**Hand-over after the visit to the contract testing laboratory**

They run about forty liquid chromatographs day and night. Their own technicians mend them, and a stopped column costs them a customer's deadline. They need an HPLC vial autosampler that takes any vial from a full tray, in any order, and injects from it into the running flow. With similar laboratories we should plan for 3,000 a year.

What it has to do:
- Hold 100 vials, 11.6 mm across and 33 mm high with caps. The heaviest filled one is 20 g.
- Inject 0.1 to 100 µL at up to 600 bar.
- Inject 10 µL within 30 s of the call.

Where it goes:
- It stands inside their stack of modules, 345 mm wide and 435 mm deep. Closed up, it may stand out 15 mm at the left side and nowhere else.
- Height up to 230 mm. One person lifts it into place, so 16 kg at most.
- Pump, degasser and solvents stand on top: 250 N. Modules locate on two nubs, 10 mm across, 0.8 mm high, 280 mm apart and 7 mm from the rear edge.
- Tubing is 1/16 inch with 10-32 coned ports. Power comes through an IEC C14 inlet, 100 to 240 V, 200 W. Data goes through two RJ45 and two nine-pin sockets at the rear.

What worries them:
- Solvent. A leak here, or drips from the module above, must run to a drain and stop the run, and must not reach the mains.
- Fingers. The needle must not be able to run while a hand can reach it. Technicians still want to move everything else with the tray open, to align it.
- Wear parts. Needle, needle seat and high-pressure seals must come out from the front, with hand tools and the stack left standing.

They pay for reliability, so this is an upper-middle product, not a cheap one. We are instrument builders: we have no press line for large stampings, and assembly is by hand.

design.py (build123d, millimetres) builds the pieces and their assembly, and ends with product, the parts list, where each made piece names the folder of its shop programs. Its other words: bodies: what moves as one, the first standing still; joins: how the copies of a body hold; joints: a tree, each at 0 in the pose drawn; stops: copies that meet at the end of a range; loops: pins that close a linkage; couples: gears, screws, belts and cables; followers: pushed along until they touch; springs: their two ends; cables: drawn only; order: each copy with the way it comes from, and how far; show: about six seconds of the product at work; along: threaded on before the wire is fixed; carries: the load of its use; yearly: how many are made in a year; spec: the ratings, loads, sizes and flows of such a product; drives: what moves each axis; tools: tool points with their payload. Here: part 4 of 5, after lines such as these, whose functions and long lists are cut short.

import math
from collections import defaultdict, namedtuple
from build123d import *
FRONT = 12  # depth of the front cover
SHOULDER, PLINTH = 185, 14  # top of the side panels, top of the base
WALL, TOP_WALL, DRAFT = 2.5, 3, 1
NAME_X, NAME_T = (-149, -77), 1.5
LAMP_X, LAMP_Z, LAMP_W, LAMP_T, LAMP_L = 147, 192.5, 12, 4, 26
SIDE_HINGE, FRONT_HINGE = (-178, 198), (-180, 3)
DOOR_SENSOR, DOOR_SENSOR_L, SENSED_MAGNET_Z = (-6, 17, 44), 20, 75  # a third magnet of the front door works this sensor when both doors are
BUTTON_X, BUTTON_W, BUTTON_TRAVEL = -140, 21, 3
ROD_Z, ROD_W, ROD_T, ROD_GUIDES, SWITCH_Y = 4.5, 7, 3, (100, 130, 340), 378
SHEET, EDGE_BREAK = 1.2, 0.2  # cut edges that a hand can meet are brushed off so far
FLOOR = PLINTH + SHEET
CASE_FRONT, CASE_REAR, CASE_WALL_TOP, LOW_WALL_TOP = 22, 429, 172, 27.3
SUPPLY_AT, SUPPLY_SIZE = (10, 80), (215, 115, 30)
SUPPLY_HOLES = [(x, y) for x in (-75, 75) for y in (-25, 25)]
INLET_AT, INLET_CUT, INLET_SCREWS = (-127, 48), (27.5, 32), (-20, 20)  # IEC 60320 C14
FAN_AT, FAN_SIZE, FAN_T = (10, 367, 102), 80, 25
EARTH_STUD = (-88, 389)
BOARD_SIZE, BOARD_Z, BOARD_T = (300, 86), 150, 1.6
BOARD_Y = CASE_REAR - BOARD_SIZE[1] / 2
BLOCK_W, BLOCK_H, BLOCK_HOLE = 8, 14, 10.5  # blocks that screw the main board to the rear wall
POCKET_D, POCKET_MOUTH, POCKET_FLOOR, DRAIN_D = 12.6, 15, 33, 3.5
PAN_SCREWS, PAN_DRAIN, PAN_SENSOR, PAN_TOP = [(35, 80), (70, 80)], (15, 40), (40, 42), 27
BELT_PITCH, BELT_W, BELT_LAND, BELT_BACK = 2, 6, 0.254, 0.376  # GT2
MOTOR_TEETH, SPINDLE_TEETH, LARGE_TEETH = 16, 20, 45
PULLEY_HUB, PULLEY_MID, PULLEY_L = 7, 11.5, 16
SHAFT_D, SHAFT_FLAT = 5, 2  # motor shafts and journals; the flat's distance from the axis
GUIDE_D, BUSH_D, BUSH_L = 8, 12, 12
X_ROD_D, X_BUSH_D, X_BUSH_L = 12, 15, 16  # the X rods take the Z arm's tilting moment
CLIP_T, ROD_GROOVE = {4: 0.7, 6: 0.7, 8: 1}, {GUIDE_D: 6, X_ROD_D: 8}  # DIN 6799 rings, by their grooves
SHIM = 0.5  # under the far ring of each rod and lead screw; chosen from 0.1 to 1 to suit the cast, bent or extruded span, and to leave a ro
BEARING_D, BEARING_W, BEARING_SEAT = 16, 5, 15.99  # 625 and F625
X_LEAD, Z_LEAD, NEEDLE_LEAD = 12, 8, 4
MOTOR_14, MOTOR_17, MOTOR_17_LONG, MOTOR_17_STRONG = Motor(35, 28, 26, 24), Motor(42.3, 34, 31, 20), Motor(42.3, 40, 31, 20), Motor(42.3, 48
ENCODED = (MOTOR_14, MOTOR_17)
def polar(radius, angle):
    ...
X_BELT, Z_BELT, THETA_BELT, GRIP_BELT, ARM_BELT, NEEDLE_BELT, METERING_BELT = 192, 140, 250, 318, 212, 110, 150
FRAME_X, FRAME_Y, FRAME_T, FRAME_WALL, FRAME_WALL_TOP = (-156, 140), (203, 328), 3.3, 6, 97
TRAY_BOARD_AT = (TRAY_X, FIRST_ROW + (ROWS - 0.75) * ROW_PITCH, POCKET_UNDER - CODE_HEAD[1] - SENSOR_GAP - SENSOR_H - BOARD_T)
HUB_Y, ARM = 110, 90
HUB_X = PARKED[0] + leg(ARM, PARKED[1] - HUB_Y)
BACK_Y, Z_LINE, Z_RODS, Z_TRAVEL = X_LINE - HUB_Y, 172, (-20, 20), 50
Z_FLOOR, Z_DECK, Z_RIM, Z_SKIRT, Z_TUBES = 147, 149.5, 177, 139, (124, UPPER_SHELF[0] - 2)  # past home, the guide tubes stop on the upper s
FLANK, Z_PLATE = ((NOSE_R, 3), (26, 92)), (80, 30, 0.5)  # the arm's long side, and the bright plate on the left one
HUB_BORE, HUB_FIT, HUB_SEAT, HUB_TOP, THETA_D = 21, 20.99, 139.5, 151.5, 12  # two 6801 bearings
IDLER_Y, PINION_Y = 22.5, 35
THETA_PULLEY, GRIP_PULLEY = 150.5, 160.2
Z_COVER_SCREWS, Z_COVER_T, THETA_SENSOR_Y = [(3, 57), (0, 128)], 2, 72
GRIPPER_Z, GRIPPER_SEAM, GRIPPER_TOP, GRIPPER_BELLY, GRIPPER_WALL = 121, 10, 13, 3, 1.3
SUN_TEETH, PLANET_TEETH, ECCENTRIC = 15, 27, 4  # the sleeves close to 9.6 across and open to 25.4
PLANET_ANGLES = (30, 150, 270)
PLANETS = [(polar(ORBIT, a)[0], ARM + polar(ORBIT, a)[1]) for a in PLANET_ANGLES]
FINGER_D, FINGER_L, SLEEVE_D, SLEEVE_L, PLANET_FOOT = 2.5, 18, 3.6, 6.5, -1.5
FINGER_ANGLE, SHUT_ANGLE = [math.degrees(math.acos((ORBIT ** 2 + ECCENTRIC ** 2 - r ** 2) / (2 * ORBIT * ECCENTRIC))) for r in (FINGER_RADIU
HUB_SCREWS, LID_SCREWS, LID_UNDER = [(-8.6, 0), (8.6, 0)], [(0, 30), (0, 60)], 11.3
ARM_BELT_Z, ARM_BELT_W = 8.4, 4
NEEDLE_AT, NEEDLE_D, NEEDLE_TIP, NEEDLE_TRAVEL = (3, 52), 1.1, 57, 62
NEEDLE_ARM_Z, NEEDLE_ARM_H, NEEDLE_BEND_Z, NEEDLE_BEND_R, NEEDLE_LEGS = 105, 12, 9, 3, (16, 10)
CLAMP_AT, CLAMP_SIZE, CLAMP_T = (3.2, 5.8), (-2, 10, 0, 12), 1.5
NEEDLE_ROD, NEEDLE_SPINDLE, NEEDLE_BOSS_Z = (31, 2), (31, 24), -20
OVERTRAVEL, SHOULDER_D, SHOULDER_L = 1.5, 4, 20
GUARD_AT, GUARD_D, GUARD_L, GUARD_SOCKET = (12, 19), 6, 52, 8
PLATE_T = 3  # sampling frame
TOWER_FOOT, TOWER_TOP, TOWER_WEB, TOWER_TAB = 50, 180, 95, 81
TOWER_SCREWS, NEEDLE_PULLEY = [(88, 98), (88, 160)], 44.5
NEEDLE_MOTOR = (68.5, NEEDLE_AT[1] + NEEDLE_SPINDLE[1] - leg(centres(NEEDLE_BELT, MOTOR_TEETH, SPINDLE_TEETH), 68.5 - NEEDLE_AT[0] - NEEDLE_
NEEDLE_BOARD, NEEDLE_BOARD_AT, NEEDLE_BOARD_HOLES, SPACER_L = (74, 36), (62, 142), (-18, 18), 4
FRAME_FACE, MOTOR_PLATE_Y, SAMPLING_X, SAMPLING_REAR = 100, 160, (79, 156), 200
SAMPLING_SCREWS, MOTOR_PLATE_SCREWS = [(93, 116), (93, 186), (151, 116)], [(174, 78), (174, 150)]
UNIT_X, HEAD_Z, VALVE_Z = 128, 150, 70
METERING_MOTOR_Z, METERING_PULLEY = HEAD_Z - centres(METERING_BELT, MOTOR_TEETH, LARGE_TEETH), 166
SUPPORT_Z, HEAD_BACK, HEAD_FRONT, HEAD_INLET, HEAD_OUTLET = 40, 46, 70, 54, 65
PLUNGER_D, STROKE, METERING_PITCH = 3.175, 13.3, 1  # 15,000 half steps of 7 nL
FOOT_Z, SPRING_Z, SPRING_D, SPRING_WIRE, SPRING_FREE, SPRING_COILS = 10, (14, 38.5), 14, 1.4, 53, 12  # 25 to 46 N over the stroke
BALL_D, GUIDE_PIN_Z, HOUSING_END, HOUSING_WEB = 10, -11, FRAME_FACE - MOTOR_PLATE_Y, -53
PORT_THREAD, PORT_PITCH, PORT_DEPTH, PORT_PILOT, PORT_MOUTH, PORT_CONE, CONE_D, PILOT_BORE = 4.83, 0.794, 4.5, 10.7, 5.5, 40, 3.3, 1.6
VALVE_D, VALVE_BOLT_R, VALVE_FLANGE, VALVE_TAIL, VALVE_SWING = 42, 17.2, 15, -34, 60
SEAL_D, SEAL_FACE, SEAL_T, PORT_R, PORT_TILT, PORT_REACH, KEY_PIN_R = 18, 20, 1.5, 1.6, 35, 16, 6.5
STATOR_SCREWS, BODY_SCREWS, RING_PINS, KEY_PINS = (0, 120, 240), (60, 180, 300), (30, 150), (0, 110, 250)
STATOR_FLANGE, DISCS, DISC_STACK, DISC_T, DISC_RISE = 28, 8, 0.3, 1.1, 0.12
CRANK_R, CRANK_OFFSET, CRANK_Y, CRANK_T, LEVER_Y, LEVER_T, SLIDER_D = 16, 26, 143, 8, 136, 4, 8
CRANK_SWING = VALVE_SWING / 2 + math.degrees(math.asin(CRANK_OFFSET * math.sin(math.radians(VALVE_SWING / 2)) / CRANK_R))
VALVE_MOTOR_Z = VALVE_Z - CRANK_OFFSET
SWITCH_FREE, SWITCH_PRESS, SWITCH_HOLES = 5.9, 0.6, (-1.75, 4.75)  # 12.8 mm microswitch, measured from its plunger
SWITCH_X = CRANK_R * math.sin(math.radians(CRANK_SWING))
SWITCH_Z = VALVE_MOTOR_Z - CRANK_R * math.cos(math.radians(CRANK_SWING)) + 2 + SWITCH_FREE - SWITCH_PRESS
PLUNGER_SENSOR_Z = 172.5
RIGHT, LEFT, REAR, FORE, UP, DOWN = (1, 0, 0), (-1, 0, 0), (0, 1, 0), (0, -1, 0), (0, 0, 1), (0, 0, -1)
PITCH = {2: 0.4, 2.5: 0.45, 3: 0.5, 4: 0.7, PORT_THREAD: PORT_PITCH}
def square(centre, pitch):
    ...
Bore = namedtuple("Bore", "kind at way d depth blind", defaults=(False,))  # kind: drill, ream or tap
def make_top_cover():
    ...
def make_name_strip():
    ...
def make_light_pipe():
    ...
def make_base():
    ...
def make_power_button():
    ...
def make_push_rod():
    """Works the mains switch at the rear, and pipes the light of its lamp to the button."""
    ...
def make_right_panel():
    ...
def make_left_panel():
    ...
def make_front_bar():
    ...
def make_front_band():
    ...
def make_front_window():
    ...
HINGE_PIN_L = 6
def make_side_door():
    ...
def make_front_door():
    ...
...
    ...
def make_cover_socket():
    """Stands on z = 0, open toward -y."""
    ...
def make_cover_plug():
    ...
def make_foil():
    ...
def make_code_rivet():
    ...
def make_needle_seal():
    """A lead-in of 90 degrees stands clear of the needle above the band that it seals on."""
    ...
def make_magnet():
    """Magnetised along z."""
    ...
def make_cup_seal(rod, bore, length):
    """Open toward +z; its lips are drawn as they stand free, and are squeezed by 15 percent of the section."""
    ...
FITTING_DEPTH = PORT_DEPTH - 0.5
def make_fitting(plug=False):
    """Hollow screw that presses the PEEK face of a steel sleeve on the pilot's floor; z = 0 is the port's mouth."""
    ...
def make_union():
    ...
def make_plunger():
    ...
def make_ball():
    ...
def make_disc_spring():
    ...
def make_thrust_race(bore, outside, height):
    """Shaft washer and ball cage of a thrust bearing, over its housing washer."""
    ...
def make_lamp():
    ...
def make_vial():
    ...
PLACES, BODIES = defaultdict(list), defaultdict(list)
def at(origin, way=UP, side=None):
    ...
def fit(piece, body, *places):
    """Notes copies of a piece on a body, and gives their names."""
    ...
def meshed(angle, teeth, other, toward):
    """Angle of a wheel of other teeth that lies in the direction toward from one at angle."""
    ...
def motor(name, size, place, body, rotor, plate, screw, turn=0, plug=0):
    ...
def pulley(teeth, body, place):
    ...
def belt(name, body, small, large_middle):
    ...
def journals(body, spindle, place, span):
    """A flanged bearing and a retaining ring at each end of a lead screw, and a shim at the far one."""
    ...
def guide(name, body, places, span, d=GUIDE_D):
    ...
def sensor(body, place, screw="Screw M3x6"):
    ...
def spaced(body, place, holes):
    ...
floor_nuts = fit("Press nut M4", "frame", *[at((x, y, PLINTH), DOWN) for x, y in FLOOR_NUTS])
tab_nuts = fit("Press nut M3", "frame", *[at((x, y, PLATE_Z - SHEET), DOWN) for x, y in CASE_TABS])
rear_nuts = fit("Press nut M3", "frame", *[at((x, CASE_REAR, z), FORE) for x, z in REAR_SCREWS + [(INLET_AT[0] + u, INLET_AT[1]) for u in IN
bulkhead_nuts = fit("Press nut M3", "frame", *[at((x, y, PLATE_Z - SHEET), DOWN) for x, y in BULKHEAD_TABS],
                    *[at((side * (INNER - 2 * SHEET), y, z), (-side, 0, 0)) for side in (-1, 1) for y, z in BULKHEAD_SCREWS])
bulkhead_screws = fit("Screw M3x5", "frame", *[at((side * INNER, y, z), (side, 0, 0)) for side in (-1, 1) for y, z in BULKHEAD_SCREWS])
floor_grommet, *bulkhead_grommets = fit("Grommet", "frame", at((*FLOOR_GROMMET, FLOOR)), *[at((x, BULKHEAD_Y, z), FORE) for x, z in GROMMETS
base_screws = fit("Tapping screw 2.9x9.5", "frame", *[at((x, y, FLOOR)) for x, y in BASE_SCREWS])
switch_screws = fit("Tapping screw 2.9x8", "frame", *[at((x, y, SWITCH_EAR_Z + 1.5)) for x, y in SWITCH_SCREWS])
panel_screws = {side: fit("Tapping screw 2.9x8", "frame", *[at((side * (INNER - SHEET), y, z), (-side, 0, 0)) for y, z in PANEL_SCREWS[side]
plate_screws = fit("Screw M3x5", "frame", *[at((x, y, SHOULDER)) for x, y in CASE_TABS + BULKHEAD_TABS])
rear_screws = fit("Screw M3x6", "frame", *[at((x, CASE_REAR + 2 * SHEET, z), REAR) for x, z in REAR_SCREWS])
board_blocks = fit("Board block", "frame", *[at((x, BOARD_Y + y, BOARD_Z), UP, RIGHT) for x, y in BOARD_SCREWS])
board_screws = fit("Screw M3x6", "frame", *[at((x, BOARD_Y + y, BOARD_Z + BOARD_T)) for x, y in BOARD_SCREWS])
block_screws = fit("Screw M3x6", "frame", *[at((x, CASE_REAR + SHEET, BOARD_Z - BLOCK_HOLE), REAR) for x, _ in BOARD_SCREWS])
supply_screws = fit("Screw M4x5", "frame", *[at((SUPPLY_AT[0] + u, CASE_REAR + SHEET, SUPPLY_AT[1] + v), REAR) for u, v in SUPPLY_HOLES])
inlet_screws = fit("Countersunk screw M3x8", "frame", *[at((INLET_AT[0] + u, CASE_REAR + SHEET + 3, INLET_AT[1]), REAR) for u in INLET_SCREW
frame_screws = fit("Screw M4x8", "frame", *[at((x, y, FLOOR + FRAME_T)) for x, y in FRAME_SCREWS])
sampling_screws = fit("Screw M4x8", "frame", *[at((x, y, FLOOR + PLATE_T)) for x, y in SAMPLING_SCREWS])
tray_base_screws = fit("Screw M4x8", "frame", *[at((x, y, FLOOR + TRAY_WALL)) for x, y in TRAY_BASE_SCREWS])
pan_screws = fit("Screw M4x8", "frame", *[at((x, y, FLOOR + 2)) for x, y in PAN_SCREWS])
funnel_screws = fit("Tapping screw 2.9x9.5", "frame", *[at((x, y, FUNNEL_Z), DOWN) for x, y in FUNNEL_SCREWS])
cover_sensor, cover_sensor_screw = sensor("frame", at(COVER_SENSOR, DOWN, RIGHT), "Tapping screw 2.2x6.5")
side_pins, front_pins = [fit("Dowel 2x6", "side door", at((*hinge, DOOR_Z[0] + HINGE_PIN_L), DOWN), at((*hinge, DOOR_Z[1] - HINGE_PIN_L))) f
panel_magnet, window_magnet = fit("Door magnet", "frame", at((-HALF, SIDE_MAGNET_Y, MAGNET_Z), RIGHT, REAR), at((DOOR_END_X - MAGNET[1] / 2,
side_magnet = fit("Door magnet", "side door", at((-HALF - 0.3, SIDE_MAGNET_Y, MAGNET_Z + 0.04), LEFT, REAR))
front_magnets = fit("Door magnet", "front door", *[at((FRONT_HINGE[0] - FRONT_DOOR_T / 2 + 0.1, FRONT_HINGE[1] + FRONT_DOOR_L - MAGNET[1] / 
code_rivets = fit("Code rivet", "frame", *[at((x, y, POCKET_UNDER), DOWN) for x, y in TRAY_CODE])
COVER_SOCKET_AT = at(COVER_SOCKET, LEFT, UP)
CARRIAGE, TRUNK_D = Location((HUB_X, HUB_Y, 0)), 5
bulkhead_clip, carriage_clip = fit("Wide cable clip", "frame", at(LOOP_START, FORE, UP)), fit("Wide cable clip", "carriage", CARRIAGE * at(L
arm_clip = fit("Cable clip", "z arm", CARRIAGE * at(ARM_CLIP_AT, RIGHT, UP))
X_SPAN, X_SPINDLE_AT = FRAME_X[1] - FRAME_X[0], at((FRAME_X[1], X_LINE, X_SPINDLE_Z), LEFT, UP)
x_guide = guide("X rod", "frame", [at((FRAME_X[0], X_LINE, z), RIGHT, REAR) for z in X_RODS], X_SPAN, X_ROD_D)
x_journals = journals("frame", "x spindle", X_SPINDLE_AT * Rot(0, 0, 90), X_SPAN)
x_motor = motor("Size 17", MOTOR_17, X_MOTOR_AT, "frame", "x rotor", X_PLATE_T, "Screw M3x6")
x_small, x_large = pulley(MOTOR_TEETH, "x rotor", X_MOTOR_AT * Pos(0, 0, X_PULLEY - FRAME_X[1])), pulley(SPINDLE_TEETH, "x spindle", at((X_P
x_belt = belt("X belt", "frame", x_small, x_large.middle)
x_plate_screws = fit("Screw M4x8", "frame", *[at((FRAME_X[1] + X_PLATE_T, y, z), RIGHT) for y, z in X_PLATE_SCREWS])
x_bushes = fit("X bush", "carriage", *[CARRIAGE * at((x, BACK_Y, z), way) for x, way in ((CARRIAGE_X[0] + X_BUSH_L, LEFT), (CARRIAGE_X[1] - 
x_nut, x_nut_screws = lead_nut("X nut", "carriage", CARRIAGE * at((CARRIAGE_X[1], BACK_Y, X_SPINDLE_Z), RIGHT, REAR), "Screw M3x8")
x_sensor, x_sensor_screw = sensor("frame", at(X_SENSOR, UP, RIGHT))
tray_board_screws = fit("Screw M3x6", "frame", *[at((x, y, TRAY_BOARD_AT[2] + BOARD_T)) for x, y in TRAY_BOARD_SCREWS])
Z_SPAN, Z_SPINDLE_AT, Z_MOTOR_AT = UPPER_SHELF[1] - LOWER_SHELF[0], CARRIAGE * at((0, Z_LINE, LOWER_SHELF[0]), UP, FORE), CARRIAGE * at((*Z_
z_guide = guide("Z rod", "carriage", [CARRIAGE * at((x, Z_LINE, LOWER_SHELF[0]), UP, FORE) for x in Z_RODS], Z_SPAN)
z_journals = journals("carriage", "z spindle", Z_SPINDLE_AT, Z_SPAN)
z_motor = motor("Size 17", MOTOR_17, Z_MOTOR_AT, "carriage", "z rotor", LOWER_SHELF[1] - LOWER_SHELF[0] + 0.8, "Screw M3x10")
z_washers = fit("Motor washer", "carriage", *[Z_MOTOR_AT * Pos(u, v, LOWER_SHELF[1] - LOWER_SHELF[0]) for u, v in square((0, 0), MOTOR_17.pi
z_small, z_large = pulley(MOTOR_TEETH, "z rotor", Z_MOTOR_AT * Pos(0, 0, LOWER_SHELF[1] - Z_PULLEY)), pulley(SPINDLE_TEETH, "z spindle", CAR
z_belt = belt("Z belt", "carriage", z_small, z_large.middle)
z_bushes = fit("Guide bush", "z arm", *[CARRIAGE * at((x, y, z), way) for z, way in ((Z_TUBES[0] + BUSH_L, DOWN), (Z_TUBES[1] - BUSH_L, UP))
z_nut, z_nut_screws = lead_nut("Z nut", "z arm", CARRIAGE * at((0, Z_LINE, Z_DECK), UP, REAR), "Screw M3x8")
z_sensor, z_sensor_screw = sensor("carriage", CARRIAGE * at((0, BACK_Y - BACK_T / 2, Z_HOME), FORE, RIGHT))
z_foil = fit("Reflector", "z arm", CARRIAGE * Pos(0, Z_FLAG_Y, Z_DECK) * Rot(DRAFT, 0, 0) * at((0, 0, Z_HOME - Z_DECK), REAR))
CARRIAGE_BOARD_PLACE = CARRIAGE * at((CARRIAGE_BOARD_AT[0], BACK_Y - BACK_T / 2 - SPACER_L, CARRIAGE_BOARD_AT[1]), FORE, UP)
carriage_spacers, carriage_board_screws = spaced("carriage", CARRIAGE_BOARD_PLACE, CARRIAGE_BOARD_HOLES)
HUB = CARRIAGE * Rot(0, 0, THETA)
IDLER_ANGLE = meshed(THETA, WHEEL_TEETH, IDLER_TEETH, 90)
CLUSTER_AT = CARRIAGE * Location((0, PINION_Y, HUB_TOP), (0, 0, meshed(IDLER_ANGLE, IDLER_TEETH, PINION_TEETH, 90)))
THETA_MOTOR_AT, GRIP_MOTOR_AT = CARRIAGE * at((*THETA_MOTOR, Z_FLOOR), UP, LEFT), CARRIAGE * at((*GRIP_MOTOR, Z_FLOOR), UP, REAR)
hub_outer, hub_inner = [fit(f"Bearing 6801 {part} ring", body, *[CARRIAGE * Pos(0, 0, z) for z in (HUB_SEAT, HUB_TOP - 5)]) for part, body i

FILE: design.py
theta_motor = motor("Size 14", MOTOR_14, THETA_MOTOR_AT, "z arm", "theta rotor", Z_DECK - Z_FLOOR, "Screw M3x6", plug=-45)
grip_motor = motor("Size 14", MOTOR_14, GRIP_MOTOR_AT, "z arm", "grip rotor", Z_DECK - Z_FLOOR, "Screw M3x6", plug=20)
theta_small, grip_small = pulley(MOTOR_TEETH, "theta rotor", THETA_MOTOR_AT * Pos(0, 0, THETA_PULLEY - Z_FLOOR)), pulley(MOTOR_TEETH, "grip rotor", GRIP_MOTOR_AT * Pos(0, 0, GRIP_PULLEY - Z_FLOOR))
grip_large = pulley(LARGE_TEETH, "grip shaft", HUB * Pos(0, 0, GRIP_PULLEY))
theta_belt = belt("Theta belt", "z arm", theta_small, Vector(HUB_X, HUB_Y + PINION_Y, THETA_PULLEY + PULLEY_MID))
grip_belt = belt("Grip belt", "z arm", grip_small, grip_large.middle)
grip_bushes = fit("Grip shaft bush", "gripper", HUB * at((0, 0, FLANGE_Z + 7), DOWN), HUB * Pos(0, 0, GRIP_PULLEY - 8.5))
theta_sensor, theta_sensor_screw = sensor("z arm", CARRIAGE * at((0, THETA_SENSOR_Y, THETA_SENSOR_Z), DOWN, RIGHT))
FLANK_NEAR, FLANK_FAR = [Vector(-x, y, Z_FLOOR) for x, y in FLANK]
Z_PLATE_AT = CARRIAGE * at((FLANK_NEAR + FLANK_FAR) / 2, Vector(UP).cross(FLANK_FAR - FLANK_NEAR), FLANK_NEAR - FLANK_FAR) * Rot(-DRAFT, 0, 0) * Pos(2, Z_RIM - 2 - Z_PLATE[1] / 2 - Z_FLOOR)
z_cover_screws = fit("Screw M2.5x6", "z arm", *[CARRIAGE * Pos(x, y, Z_RIM + Z_COVER_T) for x, y in Z_COVER_SCREWS])

# Gripper
GRIPPER = HUB * Pos(0, 0, GRIPPER_Z)
PLANET_AT = [GRIPPER * Location((x, y, 0), (0, 0, a + 180 - FINGER_ANGLE)) for (x, y), a in zip(PLANETS, PLANET_ANGLES)]
SUN_AT = GRIPPER * Location((0, ARM, 0), (0, 0, meshed(PLANET_ANGLES[0] + 180 - FINGER_ANGLE, PLANET_TEETH, SUN_TEETH, PLANET_ANGLES[0] + 180)))
fingers = [fit("Planet wheel", f"finger {k}", place) + fit("Finger", f"finger {k}", place * Pos(ECCENTRIC, 0, PLANET_FOOT)) + fit("Finger sleeve", f"finger {k}", place * Pos(ECCENTRIC, 0, PLANET_FOOT - FINGER_L - 0.8))
           for k, place in enumerate(PLANET_AT, 1)]
gripper_foil = fit("Reflector", "gripper", GRIPPER * Pos(0, THETA_SENSOR_Y, GRIPPER_TOP))
hub_screws = fit("Screw M2.5x14", "gripper", *[GRIPPER * at((x, y, GRIPPER_BELLY), DOWN) for x, y in HUB_SCREWS])
lid_screws = fit("Tapping screw 2.2x6.5", "gripper", *[GRIPPER * at((x, y, GRIPPER_BELLY), DOWN) for x, y in LID_SCREWS])

# Needle axis
NEEDLE_ARM_AT, NEEDLE_MOTOR_AT = Location((*NEEDLE_AT, NEEDLE_ARM_Z)), at((*NEEDLE_MOTOR, TOWER_FOOT), DOWN, LEFT)
NEEDLE_SPAN, NEEDLE_SPINDLE_AT = TOWER_TOP - TOWER_FOOT + 2 * PLATE_T, at((*from_needle(NEEDLE_SPINDLE), TOWER_FOOT - PLATE_T), UP, LEFT)
NEEDLE_BOARD_PLACE = at((TOWER_WEB - SPACER_L, *NEEDLE_BOARD_AT), LEFT, UP)
needle_guide = guide("Needle rod", "frame", [at((*from_needle(NEEDLE_ROD), TOWER_FOOT - PLATE_T), UP, FORE)], NEEDLE_SPAN)
needle_journals = journals("frame", "needle spindle", NEEDLE_SPINDLE_AT, NEEDLE_SPAN)
needle_motor = motor("Long size 17", MOTOR_17_LONG, NEEDLE_MOTOR_AT, "frame", "needle rotor", PLATE_T, "Screw M3x6")
needle_small = pulley(MOTOR_TEETH, "needle rotor", NEEDLE_MOTOR_AT * Pos(0, 0, TOWER_FOOT - NEEDLE_PULLEY))
needle_large = pulley(SPINDLE_TEETH, "needle spindle", at((*from_needle(NEEDLE_SPINDLE), NEEDLE_PULLEY), DOWN, LEFT))
needle_belt = belt("Needle belt", "frame", needle_small, needle_large.middle)
needle_bushes = fit("Guide bush", "needle arm", NEEDLE_ARM_AT * at((*NEEDLE_ROD, NEEDLE_BOSS_Z + BUSH_L), DOWN), NEEDLE_ARM_AT * Pos(*NEEDLE_ROD, NEEDLE_ARM_H - BUSH_L))
needle_nut, = fit("Needle nut", "needle nut", NEEDLE_ARM_AT * at((*NEEDLE_SPINDLE, -OVERTRAVEL), DOWN, RIGHT))
needle_nut_screws = fit("Shoulder screw", "needle arm", *[NEEDLE_ARM_AT * at((*place, 0), DOWN) for place in NEEDLE_NUT_SCREWS])
seating_springs = fit("Seating spring", "needle arm", *[NEEDLE_ARM_AT * Pos(*place, -SHOULDER_L) for place in NEEDLE_NUT_SCREWS])
flag_foil = fit("Reflector", "needle arm", NEEDLE_ARM_AT * at((FLAG_X, FLAG_Y, NEEDLE_ARM_H / 2), (*polar(1, DRAFT)[:1], 0, polar(1, DRAFT)[1])))
clamp_screw = fit("Cap screw M2.5x6", "needle arm", NEEDLE_ARM_AT * at((CLAMP_AT[0], -NEEDLE_D / 2 - CLAMP_T - 0.8, CLAMP_AT[1]), FORE))
seat_clip = fit("E-clip 8", "frame", at((*NEEDLE_AT, TOWER_FOOT - PLATE_T - CLIP_T[8]), UP, RIGHT))
seat_fitting, = fit("Fitting", "frame", at((*NEEDLE_AT, TOWER_FOOT + SEAT_PORT), DOWN))
tower_screws = fit("Screw M3x6", "frame", *[at((x, FRAME_FACE - PLATE_T, z), FORE) for x, z in TOWER_SCREWS])
board_spacers, needle_board_screws = spaced("frame", NEEDLE_BOARD_PLACE, NEEDLE_BOARD_HOLES)

# Metering drive
HEAD, METERING_MOTOR_AT = at((UNIT_X, FRAME_FACE, HEAD_Z), FORE, RIGHT), at((UNIT_X, MOTOR_PLATE_Y, METERING_MOTOR_Z), REAR, UP)
metering_motor = motor("Long size 17", MOTOR_17_LONG, METERING_MOTOR_AT, "frame", "metering rotor", PLATE_T, "Screw M3x6")
metering_small = pulley(MOTOR_TEETH, "metering rotor", METERING_MOTOR_AT * Pos(0, 0, METERING_PULLEY - MOTOR_PLATE_Y))
metering_large = pulley(LARGE_TEETH, "metering spindle", at((UNIT_X, METERING_PULLEY, HEAD_Z), REAR, RIGHT))
metering_belt = belt("Metering belt", "frame", metering_small, metering_large.middle)
head_screws = fit("Cap screw M4x80", "frame", *[HEAD * Pos(u, v, HEAD_FRONT) for u, v in HEAD_SCREWS])
housing_screws = fit("Screw M4x8", "frame", *[HEAD * at((u, v, HOUSING_END - PLATE_T), DOWN) for u, v in HEAD_SCREWS])
motor_plate_screws = fit("Screw M3x6", "frame", *[at((SIDE_WALL + 2 * PLATE_T, y, z), RIGHT) for y, z in MOTOR_PLATE_SCREWS])
plunger_sensor, plunger_sensor_screw = sensor("frame", at((UNIT_X, FRAME_FACE + PLATE_T, PLUNGER_SENSOR_Z), REAR, RIGHT))
head_fittings = fit("Fitting", "frame", *[HEAD * at(mouth, -Vector(way)) for mouth, way in HEAD_PORTS])

VALVE, CRANK_ANGLE = at((UNIT_X, FRAME_FACE, VALVE_Z), FORE, RIGHT), 90 - CRANK_SWING
ROTOR, CRANK = VALVE * Rot(0, 0, -VALVE_SWING / 2), at((UNIT_X, CRANK_Y + CRANK_T, VALVE_MOTOR_Z), FORE, RIGHT) * Rot(0, 0, CRANK_ANGLE)
VALVE_MOTOR_AT = at((UNIT_X, MOTOR_PLATE_Y + PLATE_T, VALVE_MOTOR_Z), FORE, LEFT)

SLIDER_AT = CRANK * Pos(-CRANK_R, 0, CRANK_Y + CRANK_T - LEVER_Y - SLIDER_L)
SWITCH_AT = [at((UNIT_X - SWITCH_X, MOTOR_PLATE_Y - 5.8, SWITCH_Z), REAR, LEFT), at((UNIT_X + SWITCH_X, MOTOR_PLATE_Y, SWITCH_Z), FORE, RIGHT)]
valve_motor = motor("Strong size 17", MOTOR_17_STRONG, VALVE_MOTOR_AT, "frame", "crank", PLATE_T, "Screw M3x6", CRANK_ANGLE + 180)
crank_screw = fit("Set screw M3x4", "crank", CRANK * at((SHAFT_FLAT + 4, 0, CRANK_T / 2), RIGHT))
switches = [fit("Microswitch", "frame", place) + fit("Microswitch plunger", f"switch {k}", place * Pos(0, SWITCH_PRESS * (k == 1), 0)) for k, place in enumerate(SWITCH_AT, 1)]
microswitch_screws = fit("Screw M2x8", "frame", *[at((x, MOTOR_PLATE_Y - 5.8, z), FORE) for x, z in SWITCH_SCREW_AT])
body_screws = fit("Cap screw M3x16", "frame", *[VALVE * Pos(u, v, VALVE_FLANGE - BODY_COUNTERBORE[1]) for u, v in on_valve(BODY_SCREWS)])
stator_screws = fit("Cap screw M4x20", "frame", *[VALVE * Pos(u, v, STATOR_FLANGE) for u, v in on_valve(STATOR_SCREWS)])
ring_pins = fit("Dowel 2x14", "frame", *[VALVE * Pos(u, v, VALVE_FLANGE - 4) for u, v in on_valve(RING_PINS)])  # they find the stator before it meets the free springs
valve_shim = fit("Shim 12", "frame", VALVE * Pos(0, 0, SHIM_SEAT))
key_pins = fit("Dowel 2x6", "valve rotor", *[ROTOR * Pos(u, v, SHAFT_HEAD[1] - KEY_PIN_DEPTH) for u, v in on_valve(KEY_PINS, KEY_PIN_R)])
disc_springs = fit("Disc spring", "valve rotor", *[ROTOR * at((0, 0, DISC_STACK + k * DISC_H), way) for k in range(1, DISCS, 2) for way in (DOWN, UP)])
lever_screw = fit("Screw M4x8", "valve rotor", ROTOR * at((0, 0, LEVER_BACK - 1), DOWN))
valve_fittings = [fit("Port plug" if number == 3 else "Fitting", "frame", VALVE * at(mouth, -Vector(way)))[0] for number, (mouth, way) in enumerate(STATOR_PORTS, 1)]
# Set screws, and the screws of motors, nuts, gripper hub and valve lever, go in with medium thread locker.
SCREWS = {"Screw M2x8": (2, 8), "Screw M2.5x6": (2.5, 6), "Screw M2.5x14": (2.5, 14), "Screw M3x5": (3, 5), "Screw M3x6": (3, 6), "Screw M3x8": (3, 8), "Screw M3x10": (3, 10), "Screw M4x5": (4, 5), "Screw M4x8": (4, 8),
          "Cap screw M2.5x6": (2.5, 6, "socket"), "Cap screw M3x16": (3, 16, "socket"), "Cap screw M4x20": (4, 20, "socket"), "Cap screw M4x80": (4, 80, "socket"), "Countersunk screw M3x8": (3, 8, "sunk"),
          "Tapping screw 2.2x6.5": (2.2, 6.5, "tapping"), "Tapping screw 2.9x8": (2.9, 8, "tapping"), "Tapping screw 2.9x9.5": (2.9, 9.5, "tapping")}


def placed(piece, shape=None):
    shape = shape or make_screw(*SCREWS[piece])
    return [place * shape for place in PLACES[piece]]


if __name__ == "__main__":
    LEAN = math.radians(DRAFT)
    assembly = Compound(children=[
        Location() * make_base(),  # Base-1
        Location() * make_case(),  # Case-1
        Location() * make_bulkhead(),  # Bulkhead-1
        Location() * make_top_plate(),  # Top plate-1
        Location() * make_top_cover(),  # Top cover-1
        Location() * make_left_panel(),  # Left panel-1
        Location() * make_right_panel(),  # Right panel-1
        Location() * make_front_bar(),  # Front bar-1
        Location() * make_front_window(),  # Front window-1
        Location() * make_front_band(),  # Front band-1
        Location() * make_side_door(),  # Side door-1
        Location((*FRONT_HINGE, 0)) * make_front_door(),  # Front door-1
        at((NAME_X[0], FRONT + NAME_T, SHOULDER + 0.2), (0, -math.cos(LEAN), math.sin(LEAN)), RIGHT) * make_name_strip(),  # Name strip-1
        Location((LAMP_X, FRONT, LAMP_Z - LAMP_T / 2)) * make_light_pipe(),  # Light pipe-1
        at((LAMP_X, FRONT + LAMP_L + 1, LAMP_Z), FORE, RIGHT) * make_lamp(),  # Status lamp-1
        Location((BUTTON_X, FRONT, 0)) * make_power_button(),  # Power button-1
        Location((BUTTON_X, FRONT, ROD_Z)) * make_push_rod(),  # Push rod-1
        Location((BUTTON_X, SWITCH_Y, 0)) * make_mains_switch(),  # Mains switch-1
        Location((BUTTON_X, SWITCH_Y, 0)) * make_mains_switch_stem(),  # Mains switch stem-1
        Location() * make_leak_funnel(),  # Leak funnel-1
        Location() * make_leak_pan(),  # Leak pan-1
        Location((*PAN_SENSOR, FLOOR + 2.2)) * make_dowel(4, 10),  # Leak sensor-1
        Location(DOOR_SENSOR) * make_dowel(4, DOOR_SENSOR_L),  # Door sensor-1
        COVER_SOCKET_AT * make_cover_socket(),  # Cover socket-1
        COVER_SOCKET_AT * make_cover_plug(),  # Cover plug-1
        Location() * make_tray_base(),  # Tray base-1
        Location() * make_vial_tray(),  # Vial tray-1
        Location() * make_lower_foam(),  # Lower foam-1
        Location() * make_upper_foam(),  # Upper foam-1
        Location((0, BOARD_Y, BOARD_Z)) * make_main_board(),  # Main board-1
        at((SUPPLY_AT[0], CASE_REAR, SUPPLY_AT[1]), FORE, LEFT) * make_power_supply(),  # Power supply-1
        at((INLET_AT[0], CASE_REAR + SHEET, INLET_AT[1]), REAR, LEFT) * make_mains_inlet(),  # Mains inlet-1
        at(FAN_AT, FORE, RIGHT) * make_fan_frame(),  # Fan frame-1
        at(FAN_AT, FORE, RIGHT) * make_fan_impeller(),  # Fan impeller-1
        Location((*EARTH_STUD, PLINTH)) * make_stud(),  # Earth stud-1
        Location((*EARTH_STUD, FLOOR)) * make_ring_terminal(),  # Earth terminal-1
        Location((*EARTH_STUD, FLOOR + 0.8)) * ring(4.3, 8, 0.5),  # Earth washer-1
        Location((*EARTH_STUD, FLOOR + 1.3)) * make_nut(),  # Earth nut-1
        Location() * make_transport_frame(),  # Transport frame-1
        at((FRAME_X[1], 0, 0), RIGHT, REAR) * make_x_motor_plate(),  # X motor plate-1
        Location(TRAY_BOARD_AT) * make_tray_board(),  # Tray board-1
        X_SPINDLE_AT * make_lead_screw(X_SPAN, 19),  # X spindle-1
        CARRIAGE * make_x_carriage(),  # X carriage-1
        CARRIAGE_BOARD_PLACE * make_carriage_board(),  # Carriage board-1
        Z_SPINDLE_AT * make_lead_screw(Z_SPAN, 17),  # Z spindle-1
        CARRIAGE * make_z_arm(),  # Z arm-1
        CARRIAGE * make_z_arm_cover(),  # Z arm cover-1
        Z_PLATE_AT * make_z_arm_plate(),  # Z arm plate-1
        CARRIAGE * Pos(0, 0, HUB_SEAT + 5) * ring(18, HUB_BORE - 0.1, 2),  # Bearing spacer-1
        CARRIAGE * Pos(0, IDLER_Y, PIN_BOSS_Z) * make_dowel(3, 16),  # Idler pin-1
        CARRIAGE * Pos(0, PINION_Y, PIN_BOSS_Z) * make_dowel(4, 28),  # Cluster pin-1
        CARRIAGE * Location((0, IDLER_Y, HUB_TOP), (0, 0, IDLER_ANGLE)) * make_theta_idler(),  # Theta idler-1
        CLUSTER_AT * make_cluster_wheel(),  # Cluster wheel-1
        HUB * make_theta_shaft(),  # Theta shaft-1
        HUB * Pos(0, 0, HUB_TOP) * make_theta_wheel(),  # Theta wheel-1
        HUB * Pos(0, 0, CIRCLIP_Z) * make_circlip(),  # Circlip-1
        CARRIAGE * make_theta_spring(),  # Theta spring-1
        HUB * make_grip_shaft(),  # Grip shaft-1
        GRIPPER * make_gripper_arm(),  # Gripper arm-1
        GRIPPER * make_gripper_lid(),  # Gripper lid-1
        GRIPPER * make_arm_pulley(),  # Arm pulley-1
        GRIPPER * Location((0, 0, ARM_BELT_Z), (0, 0, 90)) * make_belt(ARM_BELT, MOTOR_TEETH, MOTOR_TEETH, ARM_BELT_W),  # Arm belt-1
        SUN_AT * make_sun_wheel(),  # Sun wheel-1
        GRIPPER * Pos(0, ARM, POCKET_FLOOR + Z_TRAVEL - GRIPPER_Z) * make_vial(),  # Vial-1
        Location() * make_sampling_frame(),  # Sampling frame-1
        Location() * make_motor_plate(),  # Motor plate-1
        Location() * make_needle_tower(),  # Needle tower-1
        NEEDLE_BOARD_PLACE * make_needle_board(),  # Needle board-1
        NEEDLE_SPINDLE_AT * make_lead_screw(NEEDLE_SPAN, 17),  # Needle spindle-1
        NEEDLE_ARM_AT * make_needle_arm(),  # Needle arm-1
        NEEDLE_ARM_AT * make_needle(),  # Needle-1
        NEEDLE_ARM_AT * at((0, -NEEDLE_D / 2, 0), FORE, RIGHT) * make_needle_clamp(),  # Needle clamp-1
        NEEDLE_ARM_AT * at((CLAMP_AT[0], NEEDLE_FACE, CLAMP_AT[1]), FORE) * ring(2.5, 3.5, -4),  # Clamp insert-1
        NEEDLE_ARM_AT * at((CLAMP_AT[0], -NEEDLE_D / 2 - CLAMP_T, CLAMP_AT[1]), FORE) * ring(2.7, 8, 0.8),  # Clamp washer-1
        NEEDLE_ARM_AT * at((NEEDLE_LEGS[0], 5 - NEEDLE_LEGS[1], NEEDLE_BEND_Z), FORE, RIGHT) * make_union(),  # Needle union-1
        NEEDLE_ARM_AT * Pos(*GUARD_AT) * make_needle_guard(),  # Needle guard-1
        Location((*NEEDLE_AT, TOWER_FOOT)) * make_seat_adapter(),  # Seat adapter-1
        Location((*NEEDLE_AT, TOWER_FOOT)) * make_needle_seat(),  # Needle seat-1
        Location((*NEEDLE_AT, TOWER_FOOT)) * make_needle_seal(),  # Needle seal-1
        Location((*NEEDLE_AT, TOWER_FOOT)) * make_seat_cap(),  # Seat cap-1
        HEAD * make_head_body(),  # Head body-1
        HEAD * Pos(0, 0, SEAL_Z[0]) * make_cup_seal(PLUNGER_D, SEAL_BORE, SEAL_Z[1] - SEAL_Z[0] - 0.2),  # Metering seal-1
        HEAD * make_seal_support(),  # Seal support-1
        HEAD * Pos(0, 0, GUIDE_RING_Z) * ring(PLUNGER_D + 0.04, 8, 3),  # Guide ring-1
        HEAD * make_spring_housing(),  # Spring housing-1
        HEAD * Pos(0, 0, SPRING_Z[0]) * make_plunger_spring(),  # Plunger spring-1
        HEAD * make_plunger(),  # Plunger-1
        HEAD * Pos(0, 0, BALL_Z) * make_ball(),  # Push ball-1
        HEAD * make_metering_nut(),  # Metering nut-1
        HEAD * at((0, 4.6, GUIDE_PIN_Z), REAR) * make_dowel(4, 20),  # Guide pin-1
        HEAD * make_metering_spindle(),  # Metering spindle-1
        HEAD * make_drive_housing(),  # Drive housing-1
        HEAD * Pos(0, 0, HOUSING_WEB) * ring(SHAFT_D + 0.2, 12, THRUST_T / 4),  # Spindle thrust washer-1

        HEAD * Pos(0, 0, HOUSING_WEB) * make_thrust_race(SHAFT_D, 12, THRUST_T),  # Spindle thrust race-1
        HEAD * Pos(0, 0, HOUSING_END) * make_outer_ring(8.6, BEARING_D),  # Bearing 625 outer ring-1
        HEAD * Pos(0, 0, HOUSING_END) * make_inner_ring(SHAFT_D, 8.5),  # Bearing 625 inner ring-1
        VALVE * make_valve_body(),  # Valve body-1
        VALVE * Pos(0, 0, VALVE_TAIL) * ring(10.02, 14, 10),  # Valve bush-1
        VALVE * Pos(0, 0, DISC_STACK - VALVE_THRUST_T) * ring(10.3, 18, VALVE_THRUST_T / 4),  # Valve thrust washer-1
        ROTOR * Pos(0, 0, DISC_STACK - VALVE_THRUST_T) * make_thrust_race(10, 18, VALVE_THRUST_T),  # Valve thrust race-1
        VALVE * at((0, 0, VALVE_FLANGE), DOWN) * make_cup_seal(SEAL_D, ISOLATION_BORE, ISOLATION_L - 0.2),  # Isolation seal-1
        VALVE * make_stator_ring(),  # Stator ring-1
        VALVE * make_stator(),  # Stator-1
        ROTOR * make_valve_shaft(),  # Valve shaft-1
        ROTOR * make_rotor_seal(),  # Rotor seal-1
        ROTOR * Pos(0, 0, LEVER_BACK) * make_valve_lever(),  # Valve lever-1
        ROTOR * Pos(0, 0, LEVER_BACK - 1) * ring(4.3, 12, 1),  # Lever washer-1
        CRANK * make_valve_crank(),  # Valve crank-1
        CRANK * Pos(-CRANK_R, 0, -8) * make_dowel(4, 24),  # Crank pin-1
        SLIDER_AT * make_valve_slider(),  # Valve slider-1
        *placed("Planet wheel", make_planet_wheel()),  # Planet wheel
        *placed("Finger", make_finger()),  # Finger
        *placed("Finger sleeve", make_finger_sleeve()),  # Finger sleeve
        *placed("Size 14 motor", make_motor(MOTOR_14)),  # Size 14 motor
        *placed("Size 14 motor shaft", make_motor_shaft(MOTOR_14, True)),  # Size 14 motor shaft
        *placed("Size 14 encoder", make_encoder()),  # Size 14 encoder
        *placed("Size 17 motor", make_motor(MOTOR_17)),  # Size 17 motor
        *placed("Size 17 motor shaft", make_motor_shaft(MOTOR_17, True)),  # Size 17 motor shaft
        *placed("Size 17 encoder", make_encoder()),  # Size 17 encoder
        *placed("Long size 17 motor", make_motor(MOTOR_17_LONG)),  # Long size 17 motor
        *placed("Long size 17 motor shaft", make_motor_shaft(MOTOR_17_LONG)),  # Long size 17 motor shaft
        *placed("Strong size 17 motor", make_motor(MOTOR_17_STRONG)),  # Strong size 17 motor
        *placed("Strong size 17 motor shaft", make_motor_shaft(MOTOR_17_STRONG)),  # Strong size 17 motor shaft
        *placed("Pulley 16T", make_pulley(MOTOR_TEETH)),  # Pulley 16T
        *placed("Pulley 20T", make_pulley(SPINDLE_TEETH)),  # Pulley 20T
        *placed("Pulley 45T", make_pulley(LARGE_TEETH)),  # Pulley 45T
        *placed("X belt", make_belt(X_BELT, MOTOR_TEETH, SPINDLE_TEETH)),  # X belt
        *placed("Z belt", make_belt(Z_BELT, MOTOR_TEETH, SPINDLE_TEETH)),  # Z belt
        *placed("Theta belt", make_belt(THETA_BELT, MOTOR_TEETH, LARGE_TEETH)),  # Theta belt
        *placed("Grip belt", make_belt(GRIP_BELT, MOTOR_TEETH, LARGE_TEETH)),  # Grip belt
        *placed("Needle belt", make_belt(NEEDLE_BELT, MOTOR_TEETH, SPINDLE_TEETH)),  # Needle belt
        *placed("Metering belt", make_belt(METERING_BELT, MOTOR_TEETH, LARGE_TEETH)),  # Metering belt
        *placed("X rod", make_guide_rod(X_SPAN, X_ROD_D)),  # X rod
        *placed("Z rod", make_guide_rod(Z_SPAN)),  # Z rod
        *placed("Needle rod", make_guide_rod(NEEDLE_SPAN)),  # Needle rod
        *placed("X nut", make_lead_nut()),  # X nut
        *placed("Z nut", make_lead_nut()),  # Z nut
        *placed("Needle nut", make_lead_nut(SHOULDER_D + 0.2)),  # Needle nut
        *placed("Seating spring", make_seating_spring()),  # Seating spring
        *placed("Shoulder screw", make_shoulder_screw()),  # Shoulder screw
        *placed("X bush", ring(X_ROD_D + 0.03, X_BUSH_D, X_BUSH_L)),  # X bush
        *placed("Guide bush", ring(GUIDE_D + 0.04, BUSH_D, BUSH_L)),  # Guide bush
        *placed("Grip shaft bush", ring(SHAFT_D + 0.01, 8, 8)),  # Grip shaft bush
        *placed("Bearing F625 outer ring", make_outer_ring(8.6, BEARING_D, 18)),  # Bearing F625 outer ring
        *placed("Bearing F625 inner ring", make_inner_ring(SHAFT_D, 8.5, -1)),  # Bearing F625 inner ring
        *placed("Bearing 6801 outer ring", make_outer_ring(15, HUB_BORE)),  # Bearing 6801 outer ring
        *placed("Bearing 6801 inner ring", make_inner_ring(THETA_D, 14.9)),  # Bearing 6801 inner ring
        *placed("Disc spring", make_disc_spring()),  # Disc spring
        *placed("Fitting", make_fitting()),  # Fitting
        *placed("Port plug", make_fitting(plug=True)),  # Port plug
        *placed("Reflective sensor", make_sensor()),  # Reflective sensor
        *placed("Microswitch", make_microswitch()),  # Microswitch
        *placed("Microswitch plunger", make_microswitch_plunger()),  # Microswitch plunger
        *placed("Grommet", make_grommet()),  # Grommet
        *placed("Cable clip", make_cable_clip()),  # Cable clip
        *placed("Wide cable clip", make_cable_clip(2 * TRUNK_D + 0.6, TRUNK_D + 0.2)),  # Wide cable clip
        *placed("Reflector", make_foil()),  # Reflector
        *placed("Code rivet", make_code_rivet()),  # Code rivet
        *placed("Door magnet", make_magnet()),  # Door magnet
        *placed("Board block", make_board_block()),  # Board block
        *placed("Board spacer", ring(3.2, 6, SPACER_L)),  # Board spacer
        *placed("E-clip 4", make_clip(4, 9)),  # E-clip 4
        *placed("E-clip 6", make_clip(6, 12)),  # E-clip 6
        *placed("E-clip 8", make_clip(8, 16)),  # E-clip 8
        *placed("Shim 5", ring(SHAFT_D + 0.05, 10, SHIM)),  # Shim 5
        *placed("Shim 8", ring(GUIDE_D + 0.05, 14, SHIM)),  # Shim 8
        *placed("Shim 12", ring(X_ROD_D + 0.05, 18, SHIM)),  # Shim 12
        *placed("Motor washer", ring(3.2, 9, 0.8)),  # Motor washer
        *placed("Dowel 2x6", make_dowel(2, HINGE_PIN_L)),  # Dowel 2x6
        *placed("Dowel 2x14", make_dowel(2, 14)),  # Dowel 2x14
        *placed("Press nut M3", make_clinch_nut(3)),  # Press nut M3
        *placed("Press nut M4", make_clinch_nut(4)),  # Press nut M4
        *placed("Set screw M3x4", make_set_screw()),  # Set screw M3x4
        *placed("Screw M2x8"),  # Screw M2x8
        *placed("Screw M2.5x6"),  # Screw M2.5x6
        *placed("Screw M2.5x14"),  # Screw M2.5x14
        *placed("Screw M3x5"),  # Screw M3x5
        *placed("Screw M3x6"),  # Screw M3x6
        *placed("Screw M3x8"),  # Screw M3x8
        *placed("Screw M3x10"),  # Screw M3x10
        *placed("Screw M4x5"),  # Screw M4x5
        *placed("Screw M4x8"),  # Screw M4x8
        *placed("Cap screw M2.5x6"),  # Cap screw M2.5x6
        *placed("Cap screw M3x16"),  # Cap screw M3x16
        *placed("Cap screw M4x20"),  # Cap screw M4x20
        *placed("Cap screw M4x80"),  # Cap screw M4x80
        *placed("Countersunk screw M3x8"),  # Countersunk screw M3x8
        *placed("Tapping screw 2.2x6.5"),  # Tapping screw 2.2x6.5
        *placed("Tapping screw 2.9x8"),  # Tapping screw 2.9x8
        *placed("Tapping screw 2.9x9.5"),  # Tapping screw 2.9x9.5
    ])


def made(name, material, finish, **more):
    return {name: {"folder": name.lower().replace(" ", "_"), "material": material, "finish": finish, **more}}


def bought(names, sold_as, material=None, finish=None, grams=None, **more):
    """One bought part, or the parts of one unit with the grams of each."""
    names, grams = ([names], [grams]) if isinstance(names, str) else (names, grams or [None] * len(names))
    return {name: {key: value for key, value in {"bought": sold_as, "material": material, "finish": finish, "grams": weight, **more}.items() if value} for name, weight in zip(names, grams)}


def thread(d, start, end, male=False, pitch=None):
    return {"male": male, "d": d, "pitch": pitch or PITCH[d], "from": list(start), "to": list(end)}


def threads(holes):
    return [thread(hole.d, hole.at, Vector(hole.at) + Vector(hole.way) * hole.depth) for hole in holes if hole.kind == "tap"]


def port_threads(ports):
    return threads([Bore("tap", mouth, way, PORT_THREAD, PORT_DEPTH) for mouth, way in ports])


def stepper(name, size, sold_as, grams):
    holes = [thread(3, (u, v, 0), (u, v, -4.5)) for u, v in square((0, 0), size.pitch)]
    encoder = bought(f"{name} encoder", sold_as, "pbt", "dark grey plastic", 18) if size in ENCODED else {}
    return bought(f"{name} motor", sold_as, "laminated steel", "black paint", grams, threads=holes) | bought(f"{name} motor shaft", sold_as, "stainless steel 303", "ground steel", 9) | encoder


def lead_screw(axis, lead, span):
    sold_as = f"lead screw Tr8x{lead}, {span:g} between bearings, journals 5, with flanged polymer nut"
    return bought(f"{axis} spindle", sold_as, "stainless steel 303", "bright steel") | bought(f"{axis} nut", sold_as, "acetal (POM)", "#d8cfa8 plastic")


WHITE, BLACK, SMOKED, STEEL, ZINC = "#ecebe8 plastic", "#1b1c1e plastic", "#2c2e30 plastic", "stainless steel", "zinc steel"
COVER, ACETAL, FILLED, GALVANISED = "PC-ABS V0", "acetal (POM)", "PA6-GF30", "galvanised steel DX51D"
PIECES = {}
for entry in [
    *[made(name, COVER, WHITE) for name in ("Base", "Top cover", "Left panel", "Right panel", "Front bar", "Front band", "Power button")],
    *[made(name, "PC", SMOKED) for name in ("Front window", "Side door", "Front door")],
    made("Name strip", "ABS", WHITE),
    made("Light pipe", "acrylic", "#8cc020 plastic"),
    made("Push rod", "PC", "#30f08a plastic"),
    made("Vial tray", "PP", "#56646e plastic"),
    *[made(name, "PP", BLACK) for name in ("Tray base", "Leak funnel", "Seat adapter")],
    made("Leak pan", "PP", "#d9d9d4 plastic"),
    *[made(name, GALVANISED, ZINC) for name in ("Case", "Bulkhead", "Top plate", "X motor plate")],
    *[made(name, "foam", "#38393b plastic") for name in ("Lower foam", "Upper foam")],  # expanded polypropylene
    *[made(name, "FR4", "green plastic") for name in ("Main board", "Tray board", "Carriage board", "Needle board")],
    made("Transport frame", "aluminium A380", "polished aluminium", threads=threads(FRAME_HOLES)),
    made("X carriage", "aluminium 6063-T6", "aluminium", threads=threads(CARRIAGE_HOLES)),
    made("Z arm", "aluminium A380", "black paint", threads=threads(Z_ARM_HOLES)),
    *[made(name, FILLED, BLACK) for name in ("Z arm cover", "Gripper arm", "Gripper lid")],
    made("Needle arm", FILLED, BLACK, threads=threads(NEEDLE_ARM_HOLES)),
    *[made(name, ACETAL, "white plastic") for name in ("Theta wheel", "Cluster wheel", "Arm pulley")],
    made("Needle guard", "aluminium 6061-T6", "black paint"),
    made("Theta idler", "PA6", "#e3dcc4 plastic"),
    *[made(name, "stainless steel 420", "blackened steel") for name in ("Sun wheel", "Planet wheel", "Finger")],  # the wheels' teeth get a film of PFPE grease
    made("Finger sleeve", "silicone", "#5aa82c rubber"),
    made("Theta shaft", "stainless steel 303", STEEL, threads=threads(THETA_SHAFT_HOLES)),
    made("Grip shaft", "stainless steel 303", STEEL),
    made("Sampling frame", GALVANISED, ZINC, threads=threads(SAMPLING_HOLES)),
    made("Motor plate", GALVANISED, ZINC, threads=threads(MOTOR_PLATE_HOLES)),
    made("Needle tower", GALVANISED, ZINC, threads=threads(TOWER_HOLES)),
    made("Needle", "stainless steel 316", STEEL),
    *[made(name, "stainless steel 304", STEEL) for name in ("Needle clamp", "Z arm plate")],
    made("Needle seat", "stainless steel 316", STEEL, threads=port_threads([((0, 0, SEAT_PORT), UP)]) + [thread(CAP_THREAD, (0, 0, SEAT_THREAD[1]), (0, 0, SEAT_THREAD[0]), True, CAP_PITCH)]),
    made("Seat cap", "stainless steel 303", STEEL, threads=[thread(CAP_THREAD, (0, 0, CAP_Z), (0, 0, CAP_DEPTH), False, CAP_PITCH)]),
    made("Head body", "stainless steel 316", STEEL, threads=port_threads(HEAD_PORTS)),
    *[made(name, "stainless steel 303", STEEL) for name in ("Seal support", "Spring housing", "Stator ring")],
    made("Drive housing", "aluminium 6061-T6", "aluminium", threads=threads(DRIVE_HOUSING_HOLES)),
    made("Metering nut", "phosphor bronze", "bronze", threads=[thread(8, (0, 0, NUT_Z[0]), (0, 0, NUT_THREAD), False, METERING_PITCH)]),
    made("Metering spindle", "stainless steel 303", STEEL, threads=[thread(8, (0, 0, SPINDLE_THREAD[1]), (0, 0, SPINDLE_THREAD[0]), True, METERING_PITCH)]),
    *[made(name, "spring steel", "bright steel") for name in ("Plunger spring", "Seating spring", "Theta spring")],
    made("Valve body", "stainless steel 303", STEEL, threads=threads(VALVE_BODY_HOLES)),
    made("Valve shaft", "stainless steel 303", STEEL, threads=threads(VALVE_SHAFT_HOLES)),
    made("Valve lever", "stainless steel 304", STEEL),
    made("Valve slider", "phosphor bronze", "bronze"),
    made("Valve crank", "aluminium 5052-H32", "aluminium", threads=threads(CRANK_HOLES)),
    stepper("Size 14", MOTOR_14, "NEMA stepper motor 14, 35 x 28, D shaft 5, 0.12 N m, 24 V 0.8 A, with optical encoder", 125),
    stepper("Size 17", MOTOR_17, "NEMA stepper motor 17, 42 x 34, D shaft 5, 0.26 N m, 24 V 1.3 A, with optical encoder", 215),
    stepper("Long size 17", MOTOR_17_LONG, "NEMA stepper motor 17, 42 x 40, D shaft 5, 0.42 N m, 24 V 1.5 A", 275),
    stepper("Strong size 17", MOTOR_17_STRONG, "NEMA stepper motor 17, 42 x 48, D shaft 5, 0.59 N m, 24 V 2 A", 375),
    # Stator and rotor seal come from a valve maker as a lapped pair, and the needle seal from a seal maker; all three are wear parts.
    bought("Stator", "six-port injection valve stator, 600 bar, 10-32 coned ports, 0.5 passages, face lapped flat to 0.3 micrometres", "stainless steel 316", STEEL, threads=port_threads(STATOR_PORTS)),
    bought("Rotor seal", "PEEK rotor seal for a six-port injection valve, 600 bar, 18 x 1.5, three grooves, lapped", "PEEK", "#3a3835 plastic", 0.5),
    bought("Needle seal", "PEEK needle port seal 4 x 2.3, 600 bar, bore 0.4, 30 degree cone to 0.8, with lead-in", "PEEK", "#d6d2c6 plastic", 0.03),
    lead_screw("X", X_LEAD, X_SPAN), lead_screw("Z", Z_LEAD, Z_SPAN), lead_screw("Needle", NEEDLE_LEAD, NEEDLE_SPAN),
    *[bought(f"{axis} rod", f"hardened ground shaft {d} h6 x {span + SHIM + 5:g} with two ring grooves", "hardened shaft steel", "ground steel")
      for axis, d, span in (("X", X_ROD_D, X_SPAN), ("Z", GUIDE_D, Z_SPAN), ("Needle", GUIDE_D, NEEDLE_SPAN))],
    *[bought(f"Shim {d}", f"shim ring DIN 988, {d} x {outside} x 0.5, or 0.1 to 1 as needed", "steel", "ground steel") for d, outside in ((SHAFT_D, 10), (GUIDE_D, 14), (X_ROD_D, 18))],
    *[bought(f"Pulley {n}T", f"toothed pulley GT2 with {n} teeth, 16 long, bore 5, one set screw", "aluminium 6061", "aluminium", threads=[thread(3, (SHAFT_D / 2, 0, PULLEY_HUB / 2), (pulley_hub(n) / 2, 0, PULLEY_HUB / 2))]) for n in (MOTOR_TEETH, SPINDLE_TEETH, LARGE_TEETH)],
    *[bought(f"{axis} belt", f"timing belt round-tooth 2 mm, {width} wide, endless, {length} long", "rubber", "black rubber", flexible=True)
      for axis, length, width in (("X", X_BELT, BELT_W), ("Z", Z_BELT, BELT_W), ("Theta", THETA_BELT, BELT_W), ("Grip", GRIP_BELT, BELT_W), ("Arm", ARM_BELT, ARM_BELT_W), ("Needle", NEEDLE_BELT, BELT_W), ("Metering", METERING_BELT, BELT_W))],
    *[bought(name, f"sintered bronze bush {size}", "sintered bronze", "bronze") for name, size in (("Guide bush", "8 x 12 x 12"), ("X bush", "12 x 15 x 16"), ("Grip shaft bush", "5 x 8 x 8"), ("Valve bush", "10 x 14 x 10"))],
    bought(["Bearing F625 outer ring", "Bearing F625 inner ring"], "flanged ball bearing F625-2Z, 5 x 16 x 5", "bearing steel 100Cr6", "ground steel"),
    bought(["Bearing 625 outer ring", "Bearing 625 inner ring"], "BEARING 625"),
    bought(["Bearing 6801 outer ring", "Bearing 6801 inner ring"], "BEARING 6801"),
    bought(["Spindle thrust washer", "Spindle thrust race"], "thrust ball bearing F5-12M, 5 x 12 x 4", "bearing steel 100Cr6", "ground steel"),
    bought(["Valve thrust washer", "Valve thrust race"], "thrust ball bearing F10-18M, 10 x 18 x 5.5", "bearing steel 100Cr6", "ground steel"),
    bought("Bearing spacer", "spacer ring 18 x 21 x 2", "steel", "ground steel"),
    bought("Circlip", "external circlip DIN 471, 12 x 1", "spring steel", "blackened steel", flexible=True),
    bought("Disc spring", "conical spring washer 20 x 10.2 x 1.1, free height 1.55, drawn as fitted", "spring steel", "blackened steel"),  # DIN 2093, series A
    bought("Lever washer", "large washer ISO 7093 M4", "stainless steel 304", STEEL),
    bought("Motor washer", "large washer ISO 7093 M3", "stainless steel 304", STEEL),
    bought("Shoulder screw", "socket shoulder screw ISO 7379, 4 x 20, M3", "stainless steel 303", STEEL, threads=[thread(3, (0, 0, 0), (0, 0, -7), True)]),
    bought("Clamp washer", "large washer ISO 7093 M2.5", "stainless steel 304", STEEL),
    bought("Earth terminal", "crimp ring terminal for M4 and 1.5 mm2", "copper", "tinned steel"),
    bought("Plunger", "sapphire plunger 3.175 in hardened steel holder", "sapphire", "#c9d4e2 plastic", 9),
    bought("Guide ring", "zirconia guide ring 3.2 x 8 x 3", "ceramic", "white plastic", 0.8),
    bought("Metering seal", "spring-energised U-cup seal 3.175 x 6.5 x 3.3, graphite-filled PTFE, 600 bar", "PTFE", BLACK, flexible=True),
    bought("Isolation seal", "spring-energised U-cup seal 18 x 23 x 2.8, PTFE", "PTFE", "white plastic", flexible=True),
    *[bought(name, sold_as, "stainless steel 316", STEEL, threads=[thread(PORT_THREAD, (0, 0, 0), (0, 0, -FITTING_DEPTH), True)])
      for name, sold_as in (("Fitting", "tip-sealing capillary fitting 10-32, 1/16 inch sleeve with PEEK face, 1000 bar"), ("Port plug", "tip-sealing blanking plug 10-32 for 1/16 inch ports, 1000 bar"))],
    bought("Needle union", "zero dead volume union with ferrules, 1.1 to 1/16 inch tube", "stainless steel 316", STEEL),
    bought("Vial", "autosampler vial 2 mL with cap and septum", "glass", "clear", 4, prop=True),
    bought("Reflective sensor", "reflective optical sensor 5 V with mounting ear and three leads", "pbt", BLACK, 1),
    bought("Leak sensor", "NTC thermistor probe 220 ohm for liquid sensing, 4 x 10", "glass", BLACK, 0.5),
    bought("Door sensor", "Hall switch probe 5 V, 1.5 mT, 4 x 20, with three leads", "pbt", BLACK, 1),
    bought("Reflector", "self-adhesive reflector dot, aluminium foil, 5 across", "aluminium", "polished aluminium"),
    bought("Code rivet", "flat head rivet 2.5 x 1.2, head 5, bright aluminium", "aluminium", "polished aluminium"),
    bought("Cover socket", "keyed wire-to-wire socket, five ways, 2 A, with adhesive base", "PA6", "white plastic"),
    bought("Cover plug", "keyed wire-to-wire plug, five ways, 2 A", "PA6", "white plastic"),
    bought(["Microswitch", "Microswitch plunger"], "subminiature microswitch 12.8 x 6.5 x 5.8, 1 A 125 V", "pbt", BLACK, [0.5, 0.02]),
    bought(["Mains switch", "Mains switch stem"], "latching push switch, two poles, 250 V 5 A, with green lamp", "pbt", BLACK, [9, 0.3]),
    bought("Mains inlet", "IEC appliance inlet C14, 10 A, with fuse, screwed, 4.8 mm tabs", "pa6", BLACK, 18),
    bought("Power supply", "enclosed power supply 24 V 200 W, 8.8 A, 215 x 115 x 30, input 100 to 240 V", "aluminium", "aluminium", 660, threads=[thread(4, (u, v, 0), (u, v, 5)) for u, v in SUPPLY_HOLES]),
    bought(["Fan frame", "Fan impeller"], "axial fan 80 x 80 x 25, 24 V 2.4 W, 64 m3/h", "pbt", BLACK, [44, 30]),
    bought("Grommet", "rubber grommet for a 20 mm hole, 20 x 15, 1.5 mm panel", "rubber", "black rubber", 1.9, flexible=True),
    bought("Cable clip", "self-adhesive cable clip 12 x 12, nylon", "PA6", BLACK),
    bought("Wide cable clip", "self-adhesive cable clip 15 x 12, nylon", "PA6", BLACK),
    bought("Door magnet", "neodymium block magnet N42, 20 x 3 x 2, black epoxy coat", "neodymium", "black paint", 0.9),
    bought("Earth washer", "serrated lock washer DIN 6798 A, 4.3 x 8 x 0.5", "spring steel", ZINC),
    bought("Board block", "right-angle board mounting block 8 x 8 x 14, tapped M3 both ways", "brass", "nickel",
           threads=[thread(3, (0, 0, 0), (0, 0, -6)), thread(3, (0, BLOCK_W / 2, -BLOCK_HOLE), (0, -BLOCK_W / 2, -BLOCK_HOLE))]),
    bought("Board spacer", "nylon spacer sleeve 3.2 x 6 x 4", "PA6", "white plastic"),
    *[bought(name, size) for name, size in (("Status lamp", "LED 3"), ("Push ball", "BALL 10"), ("Clamp insert", "INSERT M2.5x4"), ("E-clip 4", "DIN6799 4"), ("E-clip 6", "DIN6799 6"), ("E-clip 8", "DIN6799 8"), ("Set screw M3x4", "ISO4026 M3x4"),
                                            ("Press nut M3", "CLINCH M3"), ("Press nut M4", "CLINCH M4"), ("Dowel 2x6", "ISO2338 2x6"), ("Dowel 2x14", "ISO2338 2x14"), ("Idler pin", "ISO2338 3x16"),
                                            ("Cluster pin", "ISO2338 4x28"), ("Guide pin", "ISO2338 4x20"), ("Crank pin", "ISO2338 4x24"),
                                            ("Earth stud", "STUD M4x12"), ("Earth nut", "ISO4032 M4"))],
    *[bought(name, {"Screw": "ISO7045", "Cap": "ISO4762", "Countersunk": "ISO10642", "Tapping": "TAPPING"}[name.split()[0]] + " " + name.split()[-1]) for name in SCREWS],
]:
    PIECES |= entry


def one(*pieces):
    return [f"{piece}-1" for piece in pieces]

for body, pieces in {
    "side door": ["Side door"], "front door": ["Front door"], "button": ["Power button", "Push rod", "Mains switch stem"], "impeller": ["Fan impeller"],
    "carriage": ["X carriage", "Carriage board"], "x spindle": ["X spindle"], "z spindle": ["Z spindle"], "z arm": ["Z arm", "Z arm cover", "Z arm plate", "Bearing spacer", "Idler pin", "Cluster pin", "Theta spring"],
    "idler": ["Theta idler"], "cluster": ["Cluster wheel"], "gripper": ["Theta shaft", "Theta wheel", "Circlip", "Gripper arm", "Gripper lid", "Arm belt", "Vial"],
    "grip shaft": ["Grip shaft", "Arm pulley"], "sun": ["Sun wheel"], "needle spindle": ["Needle spindle"],
    "needle arm": ["Needle arm", "Needle", "Needle clamp", "Clamp insert", "Clamp washer", "Needle union", "Needle guard"],
    "metering nut": ["Metering nut", "Push ball", "Guide pin"], "plunger": ["Plunger"], "metering spindle": ["Metering spindle", "Spindle thrust race", "Bearing 625 inner ring"],
    "valve rotor": ["Valve shaft", "Rotor seal", "Valve lever", "Lever washer", "Valve thrust race"], "crank": ["Valve crank", "Crank pin", "Valve slider"],
}.items():
    BODIES[body] += one(*pieces)


def joined(how, piece, *others):
    return [[other if other[-1].isdigit() and "-" in other[-3:] else f"{other}-1", piece if "-" in piece[-3:] else f"{piece}-1", how] for other in others]


def pressed_bearings(ends, housing, spindle):
    """Journals are k5, bushes r7 and dowels m6 as sold; all are drawn at their nominal sizes"""
    return joined("press", housing, *[end.outer for end in ends]) + joined("press", spindle, *[end.inner for end in ends])
